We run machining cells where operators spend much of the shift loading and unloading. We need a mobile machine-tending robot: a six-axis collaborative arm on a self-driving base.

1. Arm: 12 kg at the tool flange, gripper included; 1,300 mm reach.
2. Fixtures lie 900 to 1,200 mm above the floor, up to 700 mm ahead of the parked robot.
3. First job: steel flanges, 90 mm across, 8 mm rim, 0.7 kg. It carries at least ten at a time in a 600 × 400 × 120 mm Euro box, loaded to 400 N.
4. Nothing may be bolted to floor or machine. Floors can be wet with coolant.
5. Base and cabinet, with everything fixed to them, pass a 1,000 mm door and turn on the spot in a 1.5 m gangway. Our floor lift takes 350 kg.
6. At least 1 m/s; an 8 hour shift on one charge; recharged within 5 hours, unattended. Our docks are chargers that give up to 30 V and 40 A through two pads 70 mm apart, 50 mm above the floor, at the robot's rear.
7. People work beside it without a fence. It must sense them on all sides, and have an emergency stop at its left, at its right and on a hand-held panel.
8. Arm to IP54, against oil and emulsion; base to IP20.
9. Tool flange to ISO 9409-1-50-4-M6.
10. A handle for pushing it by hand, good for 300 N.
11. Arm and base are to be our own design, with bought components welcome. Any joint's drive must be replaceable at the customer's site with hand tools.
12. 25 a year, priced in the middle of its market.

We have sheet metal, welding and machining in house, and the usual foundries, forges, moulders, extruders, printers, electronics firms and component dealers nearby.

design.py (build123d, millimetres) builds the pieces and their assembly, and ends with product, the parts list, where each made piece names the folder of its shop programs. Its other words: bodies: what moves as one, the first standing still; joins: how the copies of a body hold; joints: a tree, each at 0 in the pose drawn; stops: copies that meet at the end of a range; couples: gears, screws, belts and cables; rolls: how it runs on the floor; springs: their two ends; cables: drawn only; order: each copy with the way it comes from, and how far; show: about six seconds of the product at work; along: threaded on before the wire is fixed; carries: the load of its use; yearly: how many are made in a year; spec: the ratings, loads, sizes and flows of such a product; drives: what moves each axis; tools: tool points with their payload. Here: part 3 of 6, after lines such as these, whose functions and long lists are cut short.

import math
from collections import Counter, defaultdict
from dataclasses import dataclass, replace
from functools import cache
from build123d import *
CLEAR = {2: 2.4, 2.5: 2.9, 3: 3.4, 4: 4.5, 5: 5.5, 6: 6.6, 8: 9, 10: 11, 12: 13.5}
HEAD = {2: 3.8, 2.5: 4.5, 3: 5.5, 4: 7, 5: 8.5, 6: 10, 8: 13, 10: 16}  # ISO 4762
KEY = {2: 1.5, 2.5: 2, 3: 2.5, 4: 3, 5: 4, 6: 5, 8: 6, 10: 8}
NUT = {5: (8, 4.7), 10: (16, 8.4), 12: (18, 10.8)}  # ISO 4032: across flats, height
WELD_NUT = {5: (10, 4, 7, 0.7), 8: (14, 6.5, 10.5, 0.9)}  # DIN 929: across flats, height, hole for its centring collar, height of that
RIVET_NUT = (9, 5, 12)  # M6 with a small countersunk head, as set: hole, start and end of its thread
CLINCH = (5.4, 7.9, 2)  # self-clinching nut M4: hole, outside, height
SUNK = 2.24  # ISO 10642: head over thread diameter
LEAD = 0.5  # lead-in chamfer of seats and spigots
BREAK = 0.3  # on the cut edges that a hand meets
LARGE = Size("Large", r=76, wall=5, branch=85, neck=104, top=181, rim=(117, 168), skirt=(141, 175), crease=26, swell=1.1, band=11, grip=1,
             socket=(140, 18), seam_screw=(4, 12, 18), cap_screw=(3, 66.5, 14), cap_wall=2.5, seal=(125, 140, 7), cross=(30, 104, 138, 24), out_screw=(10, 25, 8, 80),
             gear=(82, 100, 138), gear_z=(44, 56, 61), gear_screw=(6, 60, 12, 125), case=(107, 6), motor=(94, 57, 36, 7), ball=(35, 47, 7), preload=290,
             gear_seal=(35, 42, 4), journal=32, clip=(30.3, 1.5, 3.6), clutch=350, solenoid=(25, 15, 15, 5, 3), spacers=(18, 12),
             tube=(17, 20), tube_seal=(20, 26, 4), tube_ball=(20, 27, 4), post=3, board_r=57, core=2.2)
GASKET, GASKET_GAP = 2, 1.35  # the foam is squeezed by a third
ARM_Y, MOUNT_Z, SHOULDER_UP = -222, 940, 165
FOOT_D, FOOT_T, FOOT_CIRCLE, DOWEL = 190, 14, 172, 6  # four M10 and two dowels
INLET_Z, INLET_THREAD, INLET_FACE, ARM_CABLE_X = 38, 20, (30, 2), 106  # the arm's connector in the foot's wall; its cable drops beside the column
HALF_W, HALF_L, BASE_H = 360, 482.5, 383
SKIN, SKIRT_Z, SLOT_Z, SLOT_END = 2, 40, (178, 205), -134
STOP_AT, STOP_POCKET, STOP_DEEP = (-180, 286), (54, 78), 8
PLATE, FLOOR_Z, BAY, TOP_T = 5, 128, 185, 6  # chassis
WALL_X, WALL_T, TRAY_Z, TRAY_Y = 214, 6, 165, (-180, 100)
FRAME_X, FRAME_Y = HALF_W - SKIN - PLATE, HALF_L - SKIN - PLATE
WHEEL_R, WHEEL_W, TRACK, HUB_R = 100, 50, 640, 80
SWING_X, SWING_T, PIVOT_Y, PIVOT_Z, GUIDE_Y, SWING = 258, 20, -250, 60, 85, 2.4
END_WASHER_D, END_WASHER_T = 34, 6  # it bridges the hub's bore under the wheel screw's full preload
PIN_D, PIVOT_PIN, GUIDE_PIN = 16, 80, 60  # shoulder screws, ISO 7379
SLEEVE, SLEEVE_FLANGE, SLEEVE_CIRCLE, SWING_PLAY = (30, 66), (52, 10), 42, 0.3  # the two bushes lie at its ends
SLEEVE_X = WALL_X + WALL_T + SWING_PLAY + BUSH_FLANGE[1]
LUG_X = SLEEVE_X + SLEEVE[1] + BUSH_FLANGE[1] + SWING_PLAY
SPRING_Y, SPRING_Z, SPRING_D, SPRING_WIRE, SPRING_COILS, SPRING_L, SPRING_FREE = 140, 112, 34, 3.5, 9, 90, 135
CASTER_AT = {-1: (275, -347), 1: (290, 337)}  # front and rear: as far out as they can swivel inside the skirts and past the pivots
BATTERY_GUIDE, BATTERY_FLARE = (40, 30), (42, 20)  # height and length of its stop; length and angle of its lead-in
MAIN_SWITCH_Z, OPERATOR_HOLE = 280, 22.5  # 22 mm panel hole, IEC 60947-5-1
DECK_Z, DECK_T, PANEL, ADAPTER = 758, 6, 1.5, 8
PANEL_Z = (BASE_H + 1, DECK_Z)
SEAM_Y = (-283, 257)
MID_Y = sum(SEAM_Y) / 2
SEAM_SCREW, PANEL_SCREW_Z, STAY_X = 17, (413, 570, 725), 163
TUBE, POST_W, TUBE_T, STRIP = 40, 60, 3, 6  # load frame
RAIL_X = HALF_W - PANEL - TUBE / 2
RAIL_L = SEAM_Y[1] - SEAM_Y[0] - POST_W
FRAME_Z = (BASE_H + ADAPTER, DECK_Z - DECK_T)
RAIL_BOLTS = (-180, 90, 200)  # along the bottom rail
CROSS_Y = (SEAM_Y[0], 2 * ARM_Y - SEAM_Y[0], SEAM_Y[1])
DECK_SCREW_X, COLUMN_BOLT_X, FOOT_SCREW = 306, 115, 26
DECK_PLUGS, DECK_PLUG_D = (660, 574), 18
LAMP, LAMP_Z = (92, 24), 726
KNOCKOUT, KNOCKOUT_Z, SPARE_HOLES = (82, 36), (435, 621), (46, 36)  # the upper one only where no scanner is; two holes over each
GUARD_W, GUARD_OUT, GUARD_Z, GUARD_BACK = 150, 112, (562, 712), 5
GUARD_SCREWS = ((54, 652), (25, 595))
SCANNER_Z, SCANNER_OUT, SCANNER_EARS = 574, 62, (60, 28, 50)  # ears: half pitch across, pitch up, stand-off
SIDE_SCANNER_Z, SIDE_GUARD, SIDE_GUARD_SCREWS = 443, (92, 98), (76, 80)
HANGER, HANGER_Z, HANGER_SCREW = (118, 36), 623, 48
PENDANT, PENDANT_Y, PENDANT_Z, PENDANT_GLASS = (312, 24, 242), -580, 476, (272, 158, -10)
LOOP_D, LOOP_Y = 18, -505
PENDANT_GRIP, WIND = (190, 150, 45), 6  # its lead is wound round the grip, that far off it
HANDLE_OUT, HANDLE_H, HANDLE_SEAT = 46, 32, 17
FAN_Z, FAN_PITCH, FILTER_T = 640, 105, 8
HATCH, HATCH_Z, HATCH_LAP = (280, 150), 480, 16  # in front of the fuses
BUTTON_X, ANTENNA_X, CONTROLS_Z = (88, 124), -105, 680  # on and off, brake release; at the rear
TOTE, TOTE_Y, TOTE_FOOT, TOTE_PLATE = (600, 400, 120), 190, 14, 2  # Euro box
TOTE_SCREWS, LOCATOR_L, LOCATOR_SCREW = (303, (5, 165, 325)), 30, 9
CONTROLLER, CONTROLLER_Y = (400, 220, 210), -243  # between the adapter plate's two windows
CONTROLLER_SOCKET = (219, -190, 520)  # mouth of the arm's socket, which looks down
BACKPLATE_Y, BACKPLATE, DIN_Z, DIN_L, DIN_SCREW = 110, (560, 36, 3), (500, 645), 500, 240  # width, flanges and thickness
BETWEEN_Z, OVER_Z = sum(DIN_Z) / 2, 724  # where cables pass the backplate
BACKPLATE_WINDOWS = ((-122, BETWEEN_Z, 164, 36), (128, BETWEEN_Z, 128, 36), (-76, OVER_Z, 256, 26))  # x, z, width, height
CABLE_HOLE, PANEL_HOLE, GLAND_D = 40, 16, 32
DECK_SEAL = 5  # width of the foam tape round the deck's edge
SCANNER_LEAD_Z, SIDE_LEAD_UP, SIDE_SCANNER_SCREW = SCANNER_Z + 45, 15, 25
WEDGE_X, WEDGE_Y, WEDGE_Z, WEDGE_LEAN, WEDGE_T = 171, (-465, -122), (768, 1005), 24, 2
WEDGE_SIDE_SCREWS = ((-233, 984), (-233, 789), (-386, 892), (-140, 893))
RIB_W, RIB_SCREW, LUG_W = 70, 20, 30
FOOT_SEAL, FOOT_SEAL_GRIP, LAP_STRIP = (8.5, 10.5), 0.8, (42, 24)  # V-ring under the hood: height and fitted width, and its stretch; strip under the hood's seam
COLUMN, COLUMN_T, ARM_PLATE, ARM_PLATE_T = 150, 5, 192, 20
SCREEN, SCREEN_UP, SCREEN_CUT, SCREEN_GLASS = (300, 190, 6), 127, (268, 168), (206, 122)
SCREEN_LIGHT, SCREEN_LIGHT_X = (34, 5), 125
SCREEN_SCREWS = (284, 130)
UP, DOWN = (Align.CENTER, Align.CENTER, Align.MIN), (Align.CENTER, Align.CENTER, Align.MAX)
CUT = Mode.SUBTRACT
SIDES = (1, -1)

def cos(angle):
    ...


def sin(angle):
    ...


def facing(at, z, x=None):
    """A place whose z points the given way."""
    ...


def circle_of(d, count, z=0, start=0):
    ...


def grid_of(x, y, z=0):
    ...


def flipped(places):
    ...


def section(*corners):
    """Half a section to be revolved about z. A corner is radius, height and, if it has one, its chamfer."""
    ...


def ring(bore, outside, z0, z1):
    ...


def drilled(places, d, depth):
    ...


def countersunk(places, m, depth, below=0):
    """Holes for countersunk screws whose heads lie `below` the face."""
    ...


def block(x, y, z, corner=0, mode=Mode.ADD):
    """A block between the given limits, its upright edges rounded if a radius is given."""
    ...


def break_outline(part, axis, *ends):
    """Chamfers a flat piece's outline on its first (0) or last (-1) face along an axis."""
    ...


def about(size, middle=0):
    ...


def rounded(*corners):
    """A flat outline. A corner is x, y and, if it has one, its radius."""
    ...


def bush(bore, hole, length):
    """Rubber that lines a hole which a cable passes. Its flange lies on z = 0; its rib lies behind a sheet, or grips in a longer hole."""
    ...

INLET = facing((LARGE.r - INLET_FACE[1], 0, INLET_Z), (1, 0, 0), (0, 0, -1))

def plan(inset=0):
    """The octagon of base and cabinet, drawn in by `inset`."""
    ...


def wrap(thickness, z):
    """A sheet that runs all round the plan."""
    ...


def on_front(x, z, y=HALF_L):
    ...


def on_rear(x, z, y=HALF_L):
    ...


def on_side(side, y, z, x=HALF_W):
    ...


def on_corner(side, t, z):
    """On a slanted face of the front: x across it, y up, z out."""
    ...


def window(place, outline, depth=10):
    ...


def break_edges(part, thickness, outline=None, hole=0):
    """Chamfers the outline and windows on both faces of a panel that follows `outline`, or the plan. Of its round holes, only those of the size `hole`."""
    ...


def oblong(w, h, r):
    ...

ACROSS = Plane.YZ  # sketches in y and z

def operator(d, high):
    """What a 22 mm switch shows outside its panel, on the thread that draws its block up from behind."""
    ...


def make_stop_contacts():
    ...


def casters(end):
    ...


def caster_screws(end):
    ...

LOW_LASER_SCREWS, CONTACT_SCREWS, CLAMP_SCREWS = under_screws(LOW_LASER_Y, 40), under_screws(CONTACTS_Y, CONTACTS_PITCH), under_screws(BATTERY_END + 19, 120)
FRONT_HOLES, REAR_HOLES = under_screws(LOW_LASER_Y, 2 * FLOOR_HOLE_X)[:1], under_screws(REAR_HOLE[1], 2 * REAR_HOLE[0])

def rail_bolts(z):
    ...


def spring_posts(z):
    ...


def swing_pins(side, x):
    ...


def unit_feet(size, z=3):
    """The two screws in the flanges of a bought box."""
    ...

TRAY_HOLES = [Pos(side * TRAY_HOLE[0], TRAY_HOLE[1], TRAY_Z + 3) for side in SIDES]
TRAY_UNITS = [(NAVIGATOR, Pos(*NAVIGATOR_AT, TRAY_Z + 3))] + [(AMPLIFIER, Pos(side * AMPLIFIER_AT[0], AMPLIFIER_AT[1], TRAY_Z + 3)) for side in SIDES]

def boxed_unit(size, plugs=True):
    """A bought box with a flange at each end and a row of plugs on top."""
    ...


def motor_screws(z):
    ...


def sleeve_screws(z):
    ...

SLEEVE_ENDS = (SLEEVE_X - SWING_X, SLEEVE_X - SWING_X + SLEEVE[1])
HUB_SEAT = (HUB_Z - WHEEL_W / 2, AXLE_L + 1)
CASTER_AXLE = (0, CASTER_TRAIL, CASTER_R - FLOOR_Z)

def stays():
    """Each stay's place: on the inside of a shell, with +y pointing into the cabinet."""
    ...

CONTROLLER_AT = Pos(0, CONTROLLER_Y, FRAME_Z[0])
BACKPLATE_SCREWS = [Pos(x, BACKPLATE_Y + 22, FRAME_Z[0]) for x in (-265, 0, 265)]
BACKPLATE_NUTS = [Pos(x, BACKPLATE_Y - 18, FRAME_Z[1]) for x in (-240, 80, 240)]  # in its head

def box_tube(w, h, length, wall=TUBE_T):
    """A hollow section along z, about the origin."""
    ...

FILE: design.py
def rivet_nut_holes(places):
    d = RIVET_NUT[0]
    drilled(places, d, TUBE_T)
    with Locations(*[at * Pos(0, 0, 0.1) for at in places]):
        Cone(d / 2, d / 2 + 0.6, 0.6, align=DOWN, mode=CUT)


POST_Z = sum(FRAME_Z) / 2
POST_NUTS = [on_side(1, side * SEAM_SCREW, z - POST_Z, TUBE / 2) for side in SIDES for z in PANEL_SCREW_Z]


@cache
def make_frame_post():
    with BuildPart() as part:
        add(box_tube(TUBE, POST_W, FRAME_Z[1] - FRAME_Z[0]))
        rivet_nut_holes(POST_NUTS)
    return part.part


def rail_hole(along):
    """On the face of a rail that looks up; its length lies along z."""
    return facing((0, TUBE / 2, along), (0, 1, 0))


@cache
def make_bottom_rail():
    with BuildPart() as part:
        add(box_tube(TUBE, TUBE, RAIL_L))
        drilled([rail_hole(y) for y in RAIL_BOLTS], CLEAR[8], TUBE)
        drilled([rail_hole(y) for y in RAIL_BOLTS], 15, TUBE_T)  # lets the head in
        z = SIDE_SCANNER_Z - SIDE_GUARD_SCREWS[1] / 2 - FRAME_Z[0] - TUBE / 2
        drilled([facing((TUBE / 2, z, side * SIDE_GUARD_SCREWS[0] / 2), (1, 0, 0)) for side in SIDES], 6.6, TUBE)
    return part.part


@cache
def make_top_rail():
    return box_tube(TUBE, TUBE, RAIL_L)


@cache
def make_cross_rail():
    with BuildPart() as part:
        add(box_tube(TUBE, TUBE, 2 * RAIL_X - TUBE))
        rivet_nut_holes([rail_hole(side * DECK_SCREW_X) for side in SIDES])
        drilled([rail_hole(side * COLUMN_BOLT_X) for side in SIDES], CLEAR[10], TUBE)
        drilled([Rot(0, 0, 180) * rail_hole(side * COLUMN_BOLT_X) for side in SIDES], 25, TUBE_T)  # lets nut and socket in
    return part.part


@cache
def make_middle_strap():
    with BuildPart() as part:
        Box(STRIP, RAIL_L, 30)
        drilled([on_side(1, 0, 0, STRIP / 2)], 6, STRIP)
    return part.part


def channel_section(leg, z, t):
    """A strip bent to a C: its back at x = 0, its legs along +x at the heights z."""
    return rounded((0, z[0], 2 * t), (leg, z[0]), (leg, z[0] + t), (t, z[0] + t, t), (t, z[1] - t, t), (leg, z[1] - t), (leg, z[1]), (0, z[1], 2 * t))


@cache
def make_panel_stay():
    with BuildPart() as part:
        extrude(ACROSS * channel_section(40, FRAME_Z, STRIP), 19, both=True)
        drilled([on_front(0, z, 0) for z in PANEL_SCREW_Z] + [Pos(0, FOOT_SCREW, FRAME_Z[1])], 6, STRIP)
        drilled([Pos(0, FOOT_SCREW, FRAME_Z[0] + STRIP)], CLEAR[6], STRIP)
    return part.part

def column_bolts(z):
    return [Pos(0, ARM_Y, 0) * at for at in grid_of(2 * COLUMN_BOLT_X, CROSS_Y[1] - CROSS_Y[0], z)]


def deck_screws():
    """Those in the rivet nuts of cross rails and backplate, and those in the stays."""
    return [Pos(side * DECK_SCREW_X, y, DECK_Z) for side in SIDES for y in CROSS_Y] + [at * Pos(0, 0, DECK_T) for at in BACKPLATE_NUTS], [at * Pos(0, FOOT_SCREW, DECK_Z) for at in stays()]


def tote_screws(z):
    return [Pos(side * TOTE_SCREWS[0], y, z) for side in SIDES for y in TOTE_SCREWS[1]]


def tote_locators(z):
    """Each locator's place, with its x pointing away from the tote."""
    x, y = TOTE[0] / 2 - TOTE_FOOT + 10, TOTE[1] / 2 - TOTE_FOOT + 10
    return ([Pos(i * x, TOTE_Y + j * 155, z) * Rot(0, 0, 90 - 90 * i) for i in SIDES for j in SIDES]
            + [Pos(i * 235, TOTE_Y + j * y, z) * Rot(0, 0, 90 * j) for i in SIDES for j in SIDES])


def locator_screws(z):
    return [at * Pos(0, side * LOCATOR_SCREW) for at in tote_locators(z) for side in SIDES]


@cache
def make_deck_plug():
    return bush(0, DECK_PLUG_D, DECK_T - 1)


@cache
def make_deck():
    with BuildPart() as part:
        extrude(Pos(0, 0, FRAME_Z[1]) * plan(PANEL + GASKET_GAP), DECK_T)
        countersunk(sum(deck_screws(), []), 6, DECK_T, below=0.1)
        drilled(column_bolts(DECK_Z), CLEAR[10], DECK_T)
        drilled(tote_screws(DECK_Z), 6, DECK_T)
        drilled(locator_screws(DECK_Z), 4, DECK_T)
        drilled(grid_of(*DECK_PLUGS, DECK_Z), DECK_PLUG_D, DECK_T)
        drilled([ARM_HOLE, SCREEN_HOLE], GLAND_D + 0.5, DECK_T)
        break_outline(part, Axis.Z, -1)
    return part.part


ARM_HOLE, SCREEN_HOLE = Pos(ARM_CABLE_X, ARM_Y, DECK_Z), Pos(-60, -370, DECK_Z)


@cache
def make_deck_seal():
    """Foam tape on the deck's edge; the panels squeeze it by a third."""
    inset = PANEL + GASKET_GAP
    with BuildPart() as part:
        extrude(Pos(0, 0, FRAME_Z[1]) * (plan(inset - GASKET) - plan(inset)).face(), DECK_SEAL, dir=(0, 0, 1))
    return part.part


GLAND_THREAD, GLAND_NUT = 25, 7


def hexagon(flats, bore, high):
    with BuildSketch(mode=Mode.PRIVATE) as outline:
        RegularPolygon(flats / 2, 6, major_radius=False)
        Circle(bore / 2, mode=CUT)
    return Solid.extrude(outline.sketch.face(), (0, 0, high))


@cache
def make_cable_gland(d):
    """Split, so that it shuts round a cable that already has its plugs."""
    with BuildPart() as part:
        revolve(section((d / 2, -GLAND_THREAD), (GLAND_D / 2, -GLAND_THREAD, 1), (GLAND_D / 2, 0), (18, 0), (18, 16, 4), (d / 2, 16)), Axis.Z)
        add(hexagon(38, d, 8))
    return part.part


@cache
def make_gland_nut():
    with BuildPart() as part:
        add(hexagon(41, GLAND_D, GLAND_NUT))
    return part.part


@cache
def make_grommet():
    with BuildPart() as part:
        revolve(section((CABLE_HOLE / 2 - 3, -ADAPTER), (CABLE_HOLE / 2 + 0.4, -ADAPTER, 1), (CABLE_HOLE / 2 + 0.4, 0), (CABLE_HOLE / 2 + 4, 0), (CABLE_HOLE / 2 + 4, 2), (CABLE_HOLE / 2 - 3, 2, 1)), Axis.Z)
    return part.part


# ---------------------------------------------------------------- cabinet panels and what they carry
def shell_screws(seam):
    """For a shell that wraps the front, from a seam at y = `seam`."""
    return [at for side in SIDES for z in PANEL_SCREW_Z for at in (on_front(side * STAY_X, z), on_side(side, seam - SEAM_SCREW, z))]


def guard_screws():
    return [Pos(side * t, z) for t, z in GUARD_SCREWS for side in SIDES]


def shell(seam):
    with BuildPart() as part:
        add(wrap(PANEL, PANEL_Z))
        block(about(800), (seam - 1, 500), about(1600), mode=CUT)
        drilled(shell_screws(seam), CLEAR[6], 3)
        with BuildSketch(mode=Mode.PRIVATE) as slit:
            RectangleRounded(*KNOCKOUT, 4)
            RectangleRounded(KNOCKOUT[0] - 2.4, KNOCKOUT[1] - 2.4, 2.8, mode=CUT)
            Rectangle(KNOCKOUT[0], 2, mode=CUT)
            Rectangle(2, KNOCKOUT[1], mode=CUT)
        for side in SIDES:
            window(on_corner(side, 0, LAMP_Z), oblong(*LAMP, 1))
            for z in KNOCKOUT_Z if side < 0 else KNOCKOUT_Z[:1]:
                window(on_corner(side, 0, z), slit.sketch)
                drilled([on_corner(side, k * SPARE_HOLES[0], z + SPARE_HOLES[1]) for k in SIDES], CLEAR[5], 3)
        drilled([on_corner(1, 0, 0) * at for at in guard_screws()], CLEAR[5], 3)
        drilled([on_corner(1, 0, SCANNER_LEAD_Z)], PANEL_HOLE, 3)
    return part.part


def hanger_screws(y=HALF_L):
    return [on_front(side * HANGER_SCREW, HANGER_Z, y) for side in SIDES]


@cache
def make_front_shell(deburred=True):
    with BuildPart() as part:
        add(shell(SEAM_Y[0]))
        drilled(hanger_screws(), CLEAR[5], 3)
        drilled([on_front(0, PENDANT_Z)], PANEL_HOLE, 3)
        if deburred:
            break_edges(part, PANEL, hole=CLEAR[5])
    return part.part


@cache
def make_panel_bush():
    return bush(6, PANEL_HOLE, PANEL + 1)


@cache
def make_rear_shell(deburred=True):
    with BuildPart() as part:
        add(shell(-SEAM_Y[1]))
        for k in range(-4, 5):
            window(on_front(0, FAN_Z + 11 * k), oblong(2 * round(math.sqrt(56 ** 2 - (11 * k) ** 2)), 5, 2.4))
        drilled([on_front(0, FAN_Z) * at for at in grid_of(FAN_PITCH, FAN_PITCH)], CLEAR[4], 3)
        window(on_front(0, HATCH_Z), oblong(HATCH[0] - 2 * HATCH_LAP, HATCH[1] - 2 * HATCH_LAP, 10))
        drilled([on_front(0, HATCH_Z) * at for at in hatch_screws(0)], CLINCH[0], 3)
        drilled([on_front(x, CONTROLS_Z) for x in (*BUTTON_X, ANTENNA_X)], OPERATOR_HOLE, 3)
        if deburred:
            break_edges(part, PANEL, hole=CLEAR[5])
    return part.part


def hatch_screws(z):
    return grid_of(HATCH[0] - HATCH_LAP, HATCH[1] - HATCH_LAP, z)


@cache
def make_service_hatch():
    """Gives way to the fuses, and lets the fan's air in."""
    with BuildPart() as part:
        extrude(oblong(*HATCH, 8), PANEL)
        for k in range(-4, 5):
            window(Pos(0, 11 * k, PANEL), oblong(180, 5, 2.4))
        chamfer(part.faces().sort_by(Axis.Z)[-1].edges(), BREAK)
        drilled(hatch_screws(PANEL), CLEAR[4], PANEL)
    return part.part


@cache
def make_inlet_filter():
    with BuildPart() as part:
        extrude(oblong(220, 110, 8), FILTER_T, dir=(0, 0, -1))
    return part.part


@cache
def make_fan_filter():
    """Keeps mist out while the fan stands."""
    with BuildPart() as part:
        block(about(120), about(120), (-FILTER_T, 0), corner=6)
        drilled(grid_of(FAN_PITCH, FAN_PITCH), CLEAR[4], FILTER_T)
    return part.part


@cache
def make_push_button():
    with BuildPart() as part:
        revolve(operator(29, 10), Axis.Z)
    return part.part


make_push_button_contacts = make_stop_contacts


@cache
def make_antenna():
    with BuildPart() as part:
        revolve(operator(60, 22), Axis.Z)
    return part.part


@cache
def make_antenna_nut():
    with BuildPart() as part:
        with BuildSketch():
            RegularPolygon(13.5, 6, major_radius=False)
            Circle(11, mode=CUT)
        extrude(amount=-6)
    return part.part


make_lock_nut = make_antenna_nut


@cache
def make_fan():
    with BuildPart() as part:
        block(about(120), about(120), (-25, 0), corner=6)
        drilled([Location()], 114, 25)
        Cylinder(22, 25, align=DOWN)
        for angle in (45, 135):
            Box(116, 5, 4, align=DOWN, rotation=(0, 0, angle))
        drilled(grid_of(FAN_PITCH, FAN_PITCH), 4, 25)
    return part.part


def side_screws(side):
    return [on_side(side, MID_Y + end * (RAIL_L / 2 + POST_W / 2 - SEAM_SCREW), z) for end in SIDES for z in PANEL_SCREW_Z] + [on_side(side, MID_Y, PANEL_SCREW_Z[1])]


def side_scanner_screws(z=0):
    return [Pos(side * SIDE_SCANNER_SCREW, 0, z) for side in SIDES]


@cache
def make_side_panel():
    scanner = on_side(1, MID_Y, SIDE_SCANNER_Z)
    with BuildPart() as part:
        block((HALF_W - PANEL, HALF_W), (SEAM_Y[0] + 1, SEAM_Y[1] - 1), PANEL_Z)
        drilled(side_screws(1), CLEAR[6], 3)
        drilled([scanner * at for at in grid_of(*SIDE_GUARD_SCREWS)], 2.7, 3)
        drilled([scanner * Pos(0, SIDE_LEAD_UP)], PANEL_HOLE, 3)
        drilled([scanner * at for at in side_scanner_screws()], CLEAR[3], 3)
        break_edges(part, PANEL)
    return part.part


@cache
def make_status_lamp():
    with BuildPart() as part:
        extrude(oblong(LAMP[0] - 0.8, LAMP[1] - 0.8, 1), PANEL, dir=(0, 0, -1))
        extrude(Pos(0, 0, -PANEL) * oblong(LAMP[0] + 10, LAMP[1] + 10, 3), 12, dir=(0, 0, -1))
    return part.part


@cache
def make_handle():
    """A bow of oval section whose ends sweep back to the shell; z stands out from it."""
    end = STAY_X + 24
    with BuildPart() as part:
        extrude(Plane.XZ * rounded((-end, 0), (-end, 10, 8), (-end + 40, HANDLE_OUT, 70), (end - 40, HANDLE_OUT, 70), (end, 10, 8), (end, 0),
                                   (STAY_X - 18, 0), (STAY_X - 44, HANDLE_OUT - 17, 35), (-STAY_X + 44, HANDLE_OUT - 17, 35), (-STAY_X + 18, 0)), HANDLE_H / 2, both=True)
        fillet([e for e in part.edges().filter_by(Plane.XZ) if e.center().Z > 0.1], 7)
        drilled([Pos(side * STAY_X, 0, 50) for side in SIDES], CLEAR[6], 50)
        drilled([Pos(side * STAY_X, 0, 50) for side in SIDES], 15, 50 - HANDLE_SEAT)
    return part.part


@cache
def make_scanner_guard():
    """Back plate, hood and shelf in one; x across the slanted face, y up, z out."""
    (y0, y1), half, t = GUARD_Z, GUARD_W / 2, GUARD_BACK
    outline = rounded((-half, 0), (half, 0), (half, GUARD_OUT - 22, 24), (0, GUARD_OUT + 12, 120), (-half, GUARD_OUT - 22, 24))
    with BuildPart() as part:
        extrude(Pos(0, y0, 0) * Rot(90, 0, 0) * outline, y1 - y0, dir=(0, 1, 0))
        extrude(ACROSS * rounded((y1 + 0.1, -1), (y1 - 14, GUARD_OUT + 14), (y1 + 5, GUARD_OUT + 14), (y1 + 5, -1)), half + 1, both=True, mode=CUT)
        crown = part.faces().filter_by(lambda face: 0.9 < face.normal_at().Y < 0.999)[0]
        fillet([edge for edge in crown.edges() if edge.center().Z > t + 1], 6)
        extrude(ACROSS * rounded((y0 + 8, GUARD_OUT + 14), (y0 + 8, 70, 6), (y0 + 46, 34, 8), (y0 + 46, t), (y1 - 38, t, 5), (y1 - 38, GUARD_OUT + 14)), half + 1, both=True, mode=CUT)
        block(about(GUARD_W - 8), (y0 + 8, y0 + 60), (t, GUARD_OUT), mode=CUT)
        extrude(Pos(0, y1 - 38, 0) * Rot(90, 0, 0) * rounded((-half + 4, 12), (half - 4, 12), (half - 4, GUARD_OUT - 25, 20), (0, GUARD_OUT + 7, 116), (-half + 4, GUARD_OUT - 25, 20)), 20, dir=(0, 1, 0), mode=CUT)
        drilled([at * Pos(0, 0, t) for at in guard_screws()], CLEAR[5], t)
        drilled([Pos(0, SCANNER_LEAD_Z, t)], PANEL_HOLE + 2, t)
    return part.part


def scanner_screws(z):
    return [Pos(0, SCANNER_Z + 25) * at for at in grid_of(2 * SCANNER_EARS[0], SCANNER_EARS[1], z)]


@cache
def make_scanner_bracket():
    t = GUARD_BACK
    with BuildPart() as part:
        block(about(2 * SCANNER_EARS[0] + 16), (SCANNER_Z + 2, 638), (t, t + 4), corner=6)
        block(about(2 * SCANNER_EARS[0] + 4), (630, 662), (t, t + 4), corner=6)
        for side in SIDES:
            block(about(14, side * (SCANNER_EARS[0] + 1)), (SCANNER_Z + 3, SCANNER_Z + 47), (t + 4, SCANNER_EARS[2]), corner=3)
        drilled([at * Pos(0, 0, t + 4) for at in guard_screws()], CLEAR[5], 4)
        drilled(scanner_screws(SCANNER_EARS[2]), 5, 12)
        drilled([Pos(0, SCANNER_LEAD_Z, t + 4)], PANEL_HOLE, 4)
    return part.part


@cache
def make_safety_scanner():
    half, out = SCANNER_EARS[0], SCANNER_EARS[2]
    with BuildPart() as part:
        extrude(Pos(0, SCANNER_Z, 0) * Rot(90, 0, 0) * rounded((-51, 18), (51, 18), (51, 84, 6), (36, 108, 8), (-36, 108, 8), (-51, 84, 6)), 48, dir=(0, 1, 0))
        block(about(2 * half + 18), (SCANNER_Z + 3, SCANNER_Z + 47), (out, out + 6), corner=6)
        drilled(scanner_screws(out + 6), CLEAR[5], 6)
        window(Pos(6, SCANNER_Z + 24, 108), oblong(38, 28, 2), 1)
    return part.part


@cache
def make_scanner_display():
    with BuildPart() as part:
        extrude(Pos(6, SCANNER_Z + 24, 107) * oblong(38, 28, 2), 1.2, dir=(0, 0, 1))
    return part.part


@cache
def make_scanner_head():
    with BuildPart() as part:
        revolve(section((0, 0), (46, 0), (46, 5, 2), (35, 8), (35, 12), (44, 34), (49, 35), (49, 44, 2), (0, 44)), Axis.Z)
    return part.part


@cache
def make_side_guard():
    """A flange, a collar round the scanner, and a cap that a curved back holds over its head; the front stays open."""
    with BuildPart() as part:
        block(about(SIDE_GUARD[0]), about(SIDE_GUARD[1]), (0, 4))
        chamfer(part.edges().filter_by(Axis.Z), 9)
        revolve(Plane.XZ * rounded((0, 0), (45, 0), (45, 38), (40, 52), (40, 80, 4), (0, 80)), Axis.Z)
        revolve(section((0, 0), (41.5, 0), (41.5, 34.5), (38, 34.5), (38, 44), (36, 52), (36, 75), (0, 75)), Axis.Z, mode=CUT)
        extrude(Plane.XZ * rounded((-60, 38), (4, 38, 12), (24, 54, 6), (10, 68, 3), (-12, 68), (-14, 75), (-60, 75)), 60, both=True, mode=CUT)
        for side in SIDES:
            drilled([Pos(-36, side * 44, 80)], 44, 5)
        drilled(grid_of(*SIDE_GUARD_SCREWS, 4), 4, 4)
    return part.part


@cache
def make_side_scanner():
    with BuildPart() as part:
        revolve(section((0, 0), (41, 0), (41, 34), (37.5, 34), (37.5, 37), (27, 38), (24, 72, 2), (0, 72)), Axis.Z)
        drilled(flipped([Pos(0, SIDE_LEAD_UP)]), PANEL_HOLE + 2, 2)
        drilled(flipped(side_scanner_screws()), 3, 6)
    return part.part


@cache
def make_pendant_hanger():
    """z stands out from the shell; the pendant's loop lies 23 deep in its open hook."""
    (w, h), out = HANGER, -LOOP_Y - HALF_L
    r, lift = LOOP_D / 2 + 0.5, 0.5
    with BuildPart() as part:
        block(about(w), about(h), (0, 7), corner=2)
        extrude(ACROSS * rounded((-h / 2, 0), (h / 2, 0), (h / 2, 7), (14, out - r), (lift, out - r), (lift, out + r), (14, out + r, 1.5),
                                 (14, out + r + 5, 1.5), (-h / 2, out + r + 5, 10)), 32, both=True)
        with Locations(facing((0, lift, out), (1, 0, 0))):
            Cylinder(r, w, mode=CUT)
        drilled([Pos(side * HANGER_SCREW, 0, 7) for side in SIDES], CLEAR[5], 7)
    return part.part


POD, POD_Z, POD_BUTTONS = (136, 42), 598, (-43, 0, 39)


@cache
def make_pendant():
    (w, d, h), (glass_w, glass_h, glass_up) = PENDANT, PENDANT_GLASS
    face, back, r = on_front(0, PENDANT_Z, -PENDANT_Y), PENDANT_Y + d, LOOP_D / 2
    with BuildPart() as part:
        extrude(face * oblong(w, h, 14), d, dir=(0, 1, 0))
        chamfer(part.edges().group_by(Axis.Y)[0], 4)
        extrude(on_front(0, POD_Z, 5 - PENDANT_Y) * oblong(*POD, 6), d + 10, dir=(0, 1, 0))
        extrude(on_front(0, PENDANT_Z, -back) * oblong(*PENDANT_GRIP[:2], 25), PENDANT_GRIP[2], dir=(0, 1, 0))  # hand grip
        block(about(14, -PENDANT_GRIP[0] / 2 - WIND), (back, back + 8.5), (PENDANT_Z - 30, PENDANT_Z))  # outlet of its lead
        extrude(on_front(0, PENDANT_Z - 58, -back) * oblong(150, 24, 10), -back - HALF_L, dir=(0, 1, 0))  # bumper
        with BuildLine(mode=Mode.PRIVATE) as loop:
            FilletPolyline((-57, back - 8, POD_Z), (-57, LOOP_Y, HANGER_Z), (57, LOOP_Y, HANGER_Z), (57, back - 8, POD_Z), radius=22)
        path = Wire(loop.edges())
        sweep(Plane(path @ 0, z_dir=path % 0) * Face(Wire.make_circle(r)), path)
        window(face * Pos(0, glass_up), oblong(glass_w, glass_h, 1), 2)
        drilled([on_front(POD_BUTTONS[2] + 16, POD_Z + 9, 5 - PENDANT_Y)], 3, 1)  # status light
    return part.part


@cache
def make_pendant_glass():
    with BuildPart() as part:
        extrude(oblong(*PENDANT_GLASS[:2], 1), 1.5)
    return part.part


@cache
def make_pendant_stop_collar():
    with BuildPart() as part:
        Cylinder(16, 6, align=UP)
    return part.part


@cache
def make_pendant_stop():
    with BuildPart() as part:
        revolve(Plane.XZ * rounded((0, 6), (11, 6), (11, 10), (15, 11), (15, 22, 4), (0, 23)), Axis.Z)
    return part.part


@cache
def make_power_key():
    with BuildPart() as part:
        revolve(section((0, 0), (9, 0), (9, 2.5, 1), (0, 2.5)), Axis.Z)
    return part.part


make_reset_key = make_power_key


# ---------------------------------------------------------------- tote
@cache
def make_tote_plate():
    with BuildPart() as part:
        block(about(2 * TOTE_SCREWS[0] + 22), (TOTE_Y - TOTE[1] / 2 - 6, TOTE_Y + TOTE[1] / 2 + 6), (DECK_Z, DECK_Z + TOTE_PLATE), corner=5)
        drilled(tote_screws(DECK_Z + TOTE_PLATE), CLEAR[6], TOTE_PLATE)
        drilled(locator_screws(DECK_Z + TOTE_PLATE), CLEAR[4], TOTE_PLATE)
        break_outline(part, Axis.Z, -1)
    return part.part


@cache
def make_tote_locator():
    with BuildPart() as part:
        extrude(Plane.XZ * rounded((-8, 0), (8, 0), (8, 6), (-4, 6), (-4, 12), (-5.5, 12), (-8, 8)), LOCATOR_L / 2, both=True)
        drilled([Pos(0, side * LOCATOR_SCREW, 6) for side in SIDES], CLEAR[4], 6)
    return part.part


TOTE_LEDGE = 96


@cache
def make_tote():
    w, d, h = TOTE
    with BuildPart() as part:
        block(about(w - 2 * TOTE_FOOT), about(d - 2 * TOTE_FOOT), (0, h), corner=6)
        block(about(w - 14), about(d - 14), (h - 30, h), corner=4)
        for z in (18, h - 31, h - 2.5):
            block(about(w), about(d), (z, z + 2.5), corner=5)
        for i in SIDES:
            for j in SIDES:
                block(about(3, i * (w / 2 - 45)), sorted((j * (d / 2 - 20), j * (d / 2 - 1))), (18, h - 30))
                block(sorted((i * (w / 2 - 20), i * (w / 2 - 1))), about(3, j * (d / 2 - 55)), (18, h - 30))
                corner = Pos(i * (w / 2 - TOTE_FOOT), j * (d / 2 - TOTE_FOOT)) * Rot(0, 0, math.degrees(math.atan2(j, i)))
                extrude(corner * (Plane.XZ * rounded((-4, 20), (16, 20), (-4, 50))), 1.25, both=True)
            block(sorted((i * (w / 2 - 3), i * w / 2)), about(125), (h - 40, h - 30))
        block(about(w - 2 * TOTE_FOOT - 6), about(d - 2 * TOTE_FOOT - 6), (3, h), corner=3, mode=CUT)
        block(about(w - 20), about(d - 20), (TOTE_LEDGE, h), corner=2, mode=CUT)
    return part.part


@cache
def make_parts_tray():
    """Holds twelve flanges of 90 by their hubs; the slots let the lips of the open fingers in under their rims."""
    with BuildPart() as part:
        with BuildSketch():
            RectangleRounded(TOTE[0] - 24, TOTE[1] - 24, 6)
            with GridLocations(140, 120, 4, 3):
                Circle(25, mode=CUT)
                SlotOverall(124, 14, mode=CUT)
        extrude(amount=8)
    return part.part


# ---------------------------------------------------------------- electrics in the cabinet
@cache
def make_arm_controller():
    """Its top is closed: the plugs are at its back, and the arm's socket looks down."""
    (w, d, _), (x, y, z) = CONTROLLER, Vector(CONTROLLER_SOCKET) - CONTROLLER_AT.position
    with BuildPart() as part:
        add(boxed_unit(CONTROLLER, plugs=False))
        block(about(w - 10), (d / 2, d / 2 + 8), about(28, BETWEEN_Z + 4 - FRAME_Z[0]))
        block((w / 2, x + 15), about(30, y), (z, z + 40))
    return part.part


def din_screws(y):
    return [facing((side * DIN_SCREW, y, z), (0, 1, 0)) for z in DIN_Z for side in SIDES]


@cache
def make_backplate():
    """Folded on all four edges. Its foot is screwed to the adapter plate, and its head to the deck."""
    (w, leg, t), (z0, z1) = BACKPLATE, FRAME_Z
    with BuildPart() as part:
        extrude(Pos(0, BACKPLATE_Y, 0) * (ACROSS * rounded((0, z0, 2 * t), (leg, z0), (leg, z0 + t), (t, z0 + t, t), (t, z1, 2 * t), (t - leg, z1), (t - leg, z1 - t), (0, z1 - t, t))), w / 2, both=True)
        for side in SIDES:
            edge = [(side * (w / 2 + 3 * t - x), BACKPLATE_Y + t - y, *r) for x, y, *r in ((0, 0, 2 * t), (3 * t, 0), (3 * t, t), (t, t, t), (t, leg), (0, leg))]
            extrude(Pos(0, 0, z0 + 4 * t) * rounded(*edge), z1 - z0 - 8 * t, dir=(0, 0, 1))
        drilled([at * Pos(0, 0, t) for at in BACKPLATE_SCREWS], CLEAR[5], t)
        drilled(din_screws(BACKPLATE_Y + t), CLEAR[5], t)
        rivet_nut_holes(BACKPLATE_NUTS)
        for x, z, wide, high in BACKPLATE_WINDOWS:
            window(on_rear(x, z, BACKPLATE_Y + t), oblong(wide, high, 12), t)
    return part.part


@cache
def make_mounting_rail():
    """Top hat rail 35 x 7.5, EN 60715; z stands out from the backplate."""
    half = ((12.5, 1), (12.5, 7.5), (17.5, 7.5), (17.5, 6.5), (13.5, 6.5), (13.5, 0))
    with BuildPart() as part:
        extrude(ACROSS * rounded(*half, *[(-y, z) for y, z in half[::-1]]), DIN_L / 2, both=True)
        drilled([Pos(side * DIN_SCREW, 0, 1) for side in SIDES], CLEAR[5], 1)
    return part.part


def rail_unit(w, h, d):
    """A bought unit whose clip grips the top hat rail."""
    with BuildPart() as part:
        block(about(w), about(h), (4, d), corner=2)
        block(about(w), about(30), (4, 7.5), mode=CUT)
        block(about(w), about(35), (6.5, 7.5), mode=CUT)
        for side in SIDES:
            block(about(w), sorted((side * h / 2, side * (h / 2 - 12))), (d - 18, d), mode=CUT)
    return part.part


RAIL_UNITS = {  # rail, place along it, size
    "PLC": (1, 150, (150, 100, 80)), "Safety controller": (1, 10, (110, 100, 80)), "Router": (1, -90, (45, 110, 95)), "Control converter": (1, -170, (60, 110, 110)),
    "Arm converter": (0, 150, (130, 110, 125)), "Contactor": (0, 45, (45, 80, 90)), "Fuse holder": (0, -80, (72, 82, 70)), "Terminal block": (0, -175, (90, 60, 50))}


END_BRACKET = (9, 50, 36)


def make_rail_unit(name):
    return rail_unit(*RAIL_UNITS[name][2])


@cache
def make_end_bracket():
    return rail_unit(*END_BRACKET)


# ---------------------------------------------------------------- pedestal
WEDGE_IN = WEDGE_X - WEDGE_T
RIB_Y = WEDGE_SIDE_SCREWS[0][0]
SLOPE = facing((0, WEDGE_Y[0], WEDGE_Z[0]), (0, -cos(WEDGE_LEAN), sin(WEDGE_LEAN)), (1, 0, 0))  # x across, y up the slope, z out
SCREEN_AT = SLOPE * Pos(0, SCREEN_UP, 0)


def rib_feet(z):
    return [Pos(side * (WEDGE_IN - FOOT_SCREW), RIB_Y, z) for side in SIDES]


def hood_screws():
    return [at * Pos(0, end * RIB_SCREW, 0) for at in rib_feet(WEDGE_Z[1]) for end in SIDES]


@cache
def make_pedestal_plate():
    with BuildPart() as part:
        block(about(2 * WEDGE_X), WEDGE_Y, (DECK_Z, WEDGE_Z[0]), corner=1.5)
        drilled(column_bolts(WEDGE_Z[0]), CLEAR[10], 10)
        drilled(rib_feet(WEDGE_Z[0]), 6, 10)
        drilled([at * Pos(0, 0, 10) for at in (ARM_HOLE, SCREEN_HOLE)], GLAND_D + 0.5, 10)
        drilled([Pos(0, ARM_Y, WEDGE_Z[0])], 15, 10)  # vents the column while it is welded and coated
        break_outline(part, Axis.Z, 0, -1)
    return part.part


COLUMN_L = MOUNT_Z - ARM_PLATE_T - WEDGE_Z[0]


@cache
def make_column():
    return box_tube(COLUMN, COLUMN, COLUMN_L, COLUMN_T)


@cache
def make_arm_plate():
    with BuildPart() as part:
        block(about(ARM_PLATE), about(ARM_PLATE), (-ARM_PLATE_T, 0), corner=20)
        drilled(circle_of(FOOT_CIRCLE, 4, 0, 45), 10, ARM_PLATE_T)
        drilled(circle_of(FOOT_CIRCLE, 2), DOWEL, ARM_PLATE_T)
    return part.part


@cache
def make_arm_connector():
    with BuildPart() as part:
        revolve(section((0, -12), (INLET_THREAD / 2, -12, 1), (INLET_THREAD / 2, 0), (14, 0), (14, 4, 1), (11.5, 4), (11.5, 10), (0, 10)), Axis.Z)
    return part.part


ARM_PLUG_DROP = 50


@cache
def make_arm_plug():
    """An angled plug with a coupling ring; its cable leaves along x."""
    out = ARM_CABLE_X - INLET.position.X
    with BuildPart() as part:
        revolve(section((0, 10), (14, 10), (14, 21, 1), (11, 21), (11, out + 10, 3), (0, out + 10)), Axis.Z)
        with Locations(facing((0, 0, out), (1, 0, 0))):
            Cylinder(9, ARM_PLUG_DROP, align=UP)
    return part.part


@cache
def make_wedge_rib():
    """Its back lies on a side of the wedge, at y = 0."""
    z = (WEDGE_Z[0], WEDGE_Z[1] - WEDGE_T)
    with BuildPart() as part:
        extrude(ACROSS * channel_section(40, z, PLATE), RIB_W / 2, both=True)
        drilled([on_front(0, h, 0) for _, h in WEDGE_SIDE_SCREWS[:2]] + [Pos(end * RIB_SCREW, FOOT_SCREW, z[1]) for end in SIDES], 5, PLATE)
        drilled([Pos(0, FOOT_SCREW, z[0] + PLATE)], CLEAR[6], PLATE)
    return part.part


def wedge_outline(inset=0):
    """The wedge in y and z."""
    (y0, y1), (z0, z1), lean = WEDGE_Y, WEDGE_Z, math.tan(math.radians(WEDGE_LEAN))
    front, r = y0 + inset / cos(WEDGE_LEAN), 2 * WEDGE_T - inset
    return ACROSS * rounded((front, z0), (y1 - inset, z0), (y1 - inset, z1 - inset, r), (front + (z1 - inset - z0) * lean, z1 - inset, r))


@cache
def whole_hood():
    lug_up = (SLOPE.inverse() * Pos(0, *WEDGE_SIDE_SCREWS[2])).position.Y
    with BuildPart() as part:
        extrude(wedge_outline(), WEDGE_IN, both=True)
        extrude(wedge_outline(WEDGE_T), WEDGE_IN, both=True, mode=CUT)
        extrude(SLOPE * Pos(0, -9, 0) * oblong(400, 20, 1), 5, both=True, mode=CUT)
        window(SCREEN_AT, oblong(*SCREEN_CUT, 2))
        for side in SIDES:
            window(SLOPE * Pos(side * 122, 0), oblong(44, 8, 1))  # drains the wedge
            for end in SIDES:  # reliefs at both ends of a front lug
                window(SLOPE * Pos(side * WEDGE_IN, lug_up + end * (LUG_W / 2 + 1)), oblong(8, 2, 0.5))
        drilled([SCREEN_AT * at for at in grid_of(*SCREEN_SCREWS)], CLEAR[3], 3)
        drilled(hood_screws(), CLEAR[5], 3)
        drilled([Pos(0, ARM_Y, WEDGE_Z[1])], 2 * LARGE.r + 3, 3)
    return part.part


def hood_half(end, deburred):
    """The hood parts at the arm's axis, so that it comes off with the arm in place and frees the foot's screws."""
    with BuildPart() as part:
        add(whole_hood())
        block(about(800), sorted((ARM_Y + end * 0.25, ARM_Y - end * 500)), (0, 2 * MOUNT_Z), mode=CUT)
        if deburred:
            break_edges(part, WEDGE_T, wedge_outline())
    return part.part


@cache
def make_wedge_hood(deburred=True):
    return hood_half(-1, deburred)


@cache
def make_wedge_back(deburred=True):
    return hood_half(1, deburred)


@cache
def make_foot_seal():
    """A V-ring, stretched onto the arm's foot. Its lip presses under the hood, at z = 0."""
    r, (high, wide) = LARGE.r - FOOT_SEAL_GRIP, FOOT_SEAL
    with BuildPart() as part:
        revolve(section((r, -wide), (r + 6, -wide), (r + 7, -4.5), (r + 3, -4), (r + high, -0.8), (r + high - 0.6, 0.4), (r, -3)), Axis.Z)
    return part.part


@cache
def make_lap_strip():
    """Backs the hood's seam between the V-ring and a rib."""
    with BuildPart() as part:
        block(about(LAP_STRIP[0]), about(LAP_STRIP[1]), (-WEDGE_T, 0), corner=2)
    return part.part


def wedge_screws(side):
    return [on_side(side, y, z, WEDGE_X) for y, z in WEDGE_SIDE_SCREWS]


@cache
def make_wedge_side():
    with BuildPart() as part:
        extrude(wedge_outline(), WEDGE_T / 2, both=True)
        drilled([on_side(1, y, z, WEDGE_T / 2) for y, z in WEDGE_SIDE_SCREWS], CLEAR[5], WEDGE_T)
        break_outline(part, Axis.X, 0, -1)
    return part.part


def lug_reach(k):
    """From a side screw to the inside of the hood: at the slope (2) or the back (3)."""
    y, z = WEDGE_SIDE_SCREWS[k]
    return (WEDGE_Y[1] - y if k == 3 else (y - WEDGE_Y[0]) * cos(WEDGE_LEAN) - (z - WEDGE_Z[0]) * sin(WEDGE_LEAN)) - WEDGE_T


def wedge_lug(k):
    with BuildPart() as part:
        extrude(rounded((-10, -LUG_W / 2, 4), (lug_reach(k), -LUG_W / 2), (lug_reach(k), LUG_W / 2), (-10, LUG_W / 2, 4)), PLATE / 2, both=True)
        drilled([Pos(0, 0, PLATE / 2)], 5, PLATE)
    return part.part


@cache
def make_front_lug():
    return wedge_lug(2)


@cache
def make_back_lug():
    return wedge_lug(3)

@cache
def make_touchscreen():
    w, h, t = SCREEN
    with BuildPart() as part:
        block(about(w), about(h), (0, t), corner=3)
        for side in SIDES:
            extrude(Pos(0, 0, t) * rounded((side * w / 2, -62), (side * (w / 2 - 7), -50), (side * (w / 2 - 7), 50), (side * w / 2, 62)), 3, dir=(0, 0, -1), mode=CUT)
            window(Pos(side * SCREEN_LIGHT_X, 0, t), oblong(*SCREEN_LIGHT, 0.5), 0.6)
        block(about(SCREEN_CUT[0] - 1), about(SCREEN_CUT[1] - 1), (-42, 0), corner=3)
        window(Pos(0, 0, t), oblong(*SCREEN_GLASS, 1), 2)
        for x in (-45, 0, 45):
            revolve(Pos(x, -78, 0) * ring(9, 12, t - 0.6, t), Axis((x, -78, 0), (0, 0, 1)), mode=CUT)
        drilled(flipped(grid_of(*SCREEN_SCREWS)), 3, 4.8)
    return part.part


@cache
def make_touchscreen_light():
    with BuildPart() as part:
        extrude(oblong(*SCREEN_LIGHT, 0.5), 0.8)
    return part.part


@cache
def make_touchscreen_glass():
    with BuildPart() as part:
        extrude(oblong(*SCREEN_GLASS, 1), 1.8)
    return part.part


# ---------------------------------------------------------------- standard parts
def key_socket(m, z, depth):
    extrude(Pos(0, 0, z) * rounded(*[(KEY[m] / math.sqrt(3) * cos(60 * k), KEY[m] / math.sqrt(3) * sin(60 * k)) for k in range(6)]), depth, dir=(0, 0, -1), mode=CUT)


@cache
def make_socket_screw(m, length):
    with BuildPart() as part:
        revolve(section((0, -length), (m / 2, -length, m / 10), (m / 2, 0), (HEAD[m] / 2, 0), (HEAD[m] / 2, m, m / 12), (0, m)), Axis.Z)
        key_socket(m, m, 0.55 * m)
    return part.part


@cache
def make_button_screw(m, length):
    r = {3: 2.85, 4: 3.8, 5: 4.75, 6: 5.25}[m]
    with BuildPart() as part:
        revolve(section((0, -length), (m / 2, -length, m / 10), (m / 2, 0), (r, 0), (r, 0.08 * m), (0.9 * r, 0.22 * m), (0.68 * r, 0.42 * m), (0.42 * r, 0.55 * m), (0, 0.55 * m)), Axis.Z)
        key_socket(max(k for k in KEY if k < m), 0.55 * m, 0.33 * m)
    return part.part


@cache
def make_countersunk_screw(m, length):
    with BuildPart() as part:
        revolve(section((0, -length), (m / 2, -length, m / 10), (m / 2, (1 - SUNK) * m / 2), (SUNK * m / 2, 0), (0, 0)), Axis.Z)
        key_socket(max(k for k in KEY if k < m), 0, 0.38 * m)
    return part.part


@cache
def make_tapping_screw():
    with BuildPart() as part:
        revolve(section((0, -9.5), (0.4, -9.5), (1.75, -7), (1.75, 0), (3.4, 0), (3.4, 2.6, 1), (0, 2.6)), Axis.Z)
        key_socket(2.5, 2.6, 1.4)
    return part.part


@cache
def make_set_screw(m, length):
    with BuildPart() as part:
        revolve(section((0, -length), (m / 2, -length, m / 8), (m / 2, 0), (0, 0)), Axis.Z)
    return part.part


@cache
def make_rivet_nut():
    """As set: its sleeve is upset behind the wall."""
    d, start, end = RIVET_NUT
    r, bulge = d / 2, d / 2 + 1.2
    with BuildPart() as part:
        revolve(section((3.5, 0), (r + 0.5, 0), (r, -0.5), (r, -TUBE_T), (bulge, -TUBE_T), (bulge, -start, 0.8), (r, -start), (r, -end, LEAD), (3, -end), (3, -start), (3.5, -start)), Axis.Z)
    return part.part


@cache
def make_nut(m):
    with BuildPart() as part:
        add(hexagon(NUT[m][0], m, NUT[m][1]))
    return part.part


@cache
def make_weld_nut(m):
    """As welded: its three projections have melted down, and its collar sits in the plate's hole."""
    flats, high, hole, collar = WELD_NUT[m]
    with BuildPart() as part:
        add(hexagon(flats, m, high - collar))
        revolve(ring(m, hole - 0.1, -collar, 0), Axis.Z)
    return part.part


@cache
def make_washer():
    with BuildPart() as part:
        revolve(ring(4.3, 9, 0, 0.8), Axis.Z)
    return part.part


@cache
def make_clinch_nut():
    with BuildPart() as part:
        revolve(section((2, -0.9), (CLINCH[0] / 2, -0.9), (CLINCH[0] / 2, 0), (CLINCH[1] / 2, 0), (CLINCH[1] / 2, CLINCH[2]), (2, CLINCH[2])), Axis.Z)
    return part.part


@cache
def make_shoulder_screw(length):
    """Hardened and ground; z = 0 is the end of its shoulder."""
    r = (PIN_D - 0.03) / 2
    with BuildPart() as part:
        revolve(section((0, -18), (6, -18, 1.2), (6, 0), (r, 0, LEAD), (r, length), (12, length), (12, length + 11, 1), (0, length + 11)), Axis.Z)
        key_socket(10, length + 11, 6)
    return part.part


@cache
def make_dowel(d, length):
    with BuildPart() as part:
        revolve(section((0, 0), (d / 2, 0, d / 10), (d / 2, length, d / 10), (0, length)), Axis.Z)
    return part.part


# ---------------------------------------------------------------- where each copy lies, and in which order it is fitted
places, bodies, joins, joints, couples, drives = defaultdict(list), defaultdict(list), [], [], [], []
HERE = Location()
X, Y, Z = Vector(1, 0, 0), Vector(0, 1, 0), Vector(0, 0, 1)
CHASSIS = "chassis"
bodies[CHASSIS] = []


def point(frame, *at):
    return [round(v, 3) for v in (frame * Pos(*at)).position]


def heading(frame, way):
    return [round(v, 6) for v in ((frame * Pos(Vector(way).normalized())).position - frame.position)]


class Bench:
    """The steps that build one sub-assembly. Places and ways are given in its own frame."""

    def __init__(self, name, body=CHASSIS, frame=HERE):
        self.name, self.body, self.frame, self.steps = name, body, frame, []

    def lay(self, piece, spots=(HERE,), body=None):
        names = [f"{piece}-{len(places[piece]) + k + 1}" for k in range(len(spots))]
        places[piece] += [self.frame * at for at in spots]
        bodies[body or self.body] += names
        return names

    def step(self, names, way=Z, travel=400):
        self.steps.append({"put": names, "from": heading(self.frame, way), "travel": travel})

    def fit(self, piece, spots=(HERE,), way=Z, body=None, travel=400, on=None, by=None):
        """Puts the copies of a piece in from one side, and joins them `by` some means `on` another copy."""
        names = self.lay(piece, spots, body)
        self.step(names, way, travel)
        joins.extend([name, on, by] for name in names if by)
        return names[0] if len(names) == 1 else names

    def drive_in(self, piece, spots, body=None, travel=60):
        """Screws, nuts and the like: each comes in along its own axis."""
        ways = defaultdict(list)
        for at in spots:
            ways[tuple(heading(at, Z))] += self.lay(piece, [at], body)
        for way, names in ways.items():
            self.step(names, way, travel)
        return [name for names in ways.values() for name in names]

    def along(self, names, *moves):
        """For a way in that isn't straight: its moves, from the place outward."""
        self.steps.append({"put": names, "path": list(moves)})

    def take(self, other, way=Z, travel=400, path=None):
        self.steps.append({"group": other.name, "steps": other.steps})
        if path:
            self.along(["@" + other.name], *path)
        else:
            self.step(["@" + other.name], way, travel)


def screw(kind, m, length):
    return f"{kind} screw M{m}x{length}"


def weld(names, *others):
    joins.extend([name, other, "weld"] for name in ([names] if isinstance(names, str) else names) for other in others)


def hinge(name, on, moves, frame, at=(0, 0, 0), axis=Z, **more):
    joints.append({"name": name, "type": "hinge", "on": on, "moves": moves, "at": point(frame, *at), "axis": heading(frame, axis), **more})


robot = Bench("robot")  # every screw and nut is set with medium threadlocker, but for those of covers, caps and panels


def nutted(piece, way, m, spots):
    """The nuts are projection welded to the flat plate, before it goes into the weldment."""
    bench = Bench(piece.lower() + " with nuts")
    plate = bench.fit(piece)
    bench.fit(f"Weld nut M{m}", spots, heading(spots[0], Z), travel=20, on=plate, by="weld")
    robot.take(bench, way)
    return plate


# chassis: MIG fillet welds; the holes of skins and pivots are drilled in one jig after welding, and it is then powder coated
walls = [robot.fit("Chassis wall", [Pos(WALL_X + WALL_T / 2, 0, 0)], way=X)]
tray = nutted("Electronics tray", -X, 5, flipped([at * foot for size, at in TRAY_UNITS for foot in unit_feet(size, -3)]))
walls += [robot.fit("Chassis wall", [Pos(-WALL_X - WALL_T / 2, 0, 0)], way=-X)]
floors = [nutted(piece, -Z, 8, [at * Pos(0, 0, PLATE) for at in caster_screws(end)]) for piece, end in (("Front floor", -1), ("Rear floor", 1))]
for sheet, (_, y) in zip(floors, CASTER_AT.values()):
    for side, wall in zip(SIDES, walls):
        weld(robot.fit("Caster rib", [Pos(side * (WALL_X + WALL_T), y, FLOOR_Z + PLATE) * Rot(0, 0, 90 - 90 * side)]), sheet, wall)
robot.fit("Battery guide", [Pos(0, 0, FLOOR_Z + PLATE + BATTERY_GUIDE[0] / 2) * Rot(0, 90 - 90 * side, 0) for side in SIDES], on=floors[1], by="weld")
laser_post = robot.fit("Laser post")
chassis_top = nutted("Chassis top", Z, 8, [at * Rot(180, 0, 30) for at in rail_bolts(BASE_H - TOP_T)])
weld(walls, tray, *floors, chassis_top)
weld(laser_post, floors[0], chassis_top)
for side in SIDES:
    guard = robot.fit("Wheel guard", [Pos(side * (FRAME_X + WALL_X + WALL_T) / 2, -WHEEL_R - 20, sum(SLOT_Z) / 2)], way=side * X, on=walls[side < 0], by="weld")
    backed = Bench(f"side frame {1 + (side < 0)} with backing")
    sheet = backed.fit("Side frame", [Pos(side * (FRAME_X + PLATE / 2), 0, 0)], way=side * X)
    backed.fit("Stop backing", [on_side(side, *STOP_AT, FRAME_X)], -side * X, on=sheet, by="weld")
    robot.take(backed, side * X)
    weld(sheet, chassis_top, guard, *floors)
weld(robot.fit("Lower front frame", way=-Y), floors[0])
weld(robot.fit("Upper front frame", way=-Y), chassis_top)
weld(robot.fit("Rear frame", way=Y), floors[1], chassis_top)
robot.fit("Pivot lug", [Pos(side * (LUG_X + WALL_T / 2), 0, 0) for side in SIDES], -Z, on=floors[0], by="weld")
for spots, sheet in zip((FRONT_HOLES, REAR_HOLES), floors):
    robot.fit("Grommet", spots, travel=20, on=sheet, by="press")
robot.fit("Grommet", TRAY_HOLES, travel=20, on=tray, by="press")

# casters
wheels, stops, springs = [], [], []
for end, where in ((-1, "front"), (1, "rear")):
    for at, hand in zip(casters(end), ("left", "right")):
        name = f"{where} {hand} caster"
        robot.step(robot.lay("Caster plate", [at]) + robot.lay("Caster fork", [at], name + " fork")
                   + (wheel := robot.lay("Caster wheel", [at * facing(CASTER_AXLE, X)], name + " wheel")), -Z)
        hinge(name + " swivel", CHASSIS, name + " fork", at)
        hinge(name + " roll", name + " fork", name + " wheel", at, CASTER_AXLE, X)
        wheels.append([name + " roll", wheel[0]])
    robot.drive_in(screw("Socket", 8, 16), [at * Pos(0, 0, -4) * Rot(180, 0, 0) for at in caster_screws(end)], travel=130)

# sprung drive units; the robot's left is +x
AXLE = {}
for side, hand in zip(SIDES, ("left", "right")):
    swing, wheel, out = hand + " swing arm", hand + " wheel", side * X
    AXLE[side] = axle = on_side(side, 0, WHEEL_R, SWING_X)
    unit = Bench(hand + " drive unit", swing)
    middle = Pos(side * (SWING_X + SWING_T / 2), 0, WHEEL_R) * Location(ACROSS)
    arm = unit.fit("Swing arm", [middle])
    pivot, bushed = swing_pins(side, SWING_X)[0], Bench(hand + " pivot sleeve with bushes", swing)
    sleeve = bushed.fit("Pivot sleeve", [pivot], out)
    bushed.fit("Pivot bush", flipped([pivot * Pos(0, 0, SLEEVE_ENDS[0])]), -out, on=sleeve, by="press")
    bushed.fit("Pivot bush", [pivot * Pos(0, 0, SLEEVE_ENDS[1])], out, on=sleeve, by="press")
    unit.take(bushed, -out)
    unit.drive_in(screw("Socket", 5, 30), [pivot * at for at in sleeve_screws(SWING_T)])
    motor = unit.lay("Gear motor", [axle]) + unit.lay("Gear motor shaft", [axle], wheel)
    unit.step(motor, -out)
    unit.drive_in(screw("Socket", 6, 30), [axle * at for at in motor_screws(SWING_T)])
    seat = Pos(side * (SWING_X + SWING_T / 2), SPRING_Y, SPRING_Z)
    spring = unit.fit("Wheel spring", [seat], body=CHASSIS)  # tied down to its fitted length until the unit is on its pins
    unit.fit("Spring post", [seat * Pos(0, 0, BASE_H - TOP_T - SPRING_Z)], body=CHASSIS)
    robot.take(unit, -Z)
    pins = [robot.fit(f"Shoulder screw {PIN_D}x{length}", [at], out) for length, at in zip((PIVOT_PIN, GUIDE_PIN), swing_pins(side, WALL_X + WALL_T))]
    robot.drive_in("Nut M12", flipped(swing_pins(side, WALL_X)), travel=30)
    rim = Bench(wheel + " with tyre", wheel)
    hub = rim.fit("Wheel hub", [axle])
    tyre = rim.fit("Tyre", [axle], out, on=hub, by="glue")
    robot.take(rim, out)
    robot.drive_in("End washer", [axle * Pos(0, 0, HUB_SEAT[1])], wheel)
    robot.drive_in(screw("Socket", 8, 20), [axle * Pos(0, 0, HUB_SEAT[1] + END_WASHER_T)], wheel)  # tightened to 25 N m, with thread lock
    hinge(hand + " suspension", CHASSIS, swing, HERE, (side * (SLEEVE_X + SLEEVE[1] / 2), PIVOT_Y, PIVOT_Z), X, range=[-SWING, SWING])
    hinge(wheel, swing, wheel, HERE, (side * TRACK / 2, 0, WHEEL_R), X)
    stops += [{"joint": hand + " suspension", "at": way * SWING, "between": [arm, pins[1]]} for way in SIDES]
    springs.append({"copy": spring, "from": [swing, point(seat, 0, 0, 0)], "to": [CHASSIS, point(seat, 0, 0, SPRING_L)]})
    drives.append({"joint": wheel, "by": motor, "rated": 28, "peak": 80, "speed": 690, "brake": True})  # 1.27 N m x 25 x 0.9; 1.2 m/s
    wheels.append([wheel, tyre])
robot.drive_in(screw("Countersunk", 6, 20), [at * Pos(0, 0, -0.2) for at in spring_posts(BASE_H)])

# sensors, controllers and battery of the base
robot.fit("Low laser", way=-Z)
robot.fit("Charging contacts", way=-Z)
robot.drive_in(screw("Socket", 5, 12), LOW_LASER_SCREWS + CONTACT_SCREWS)
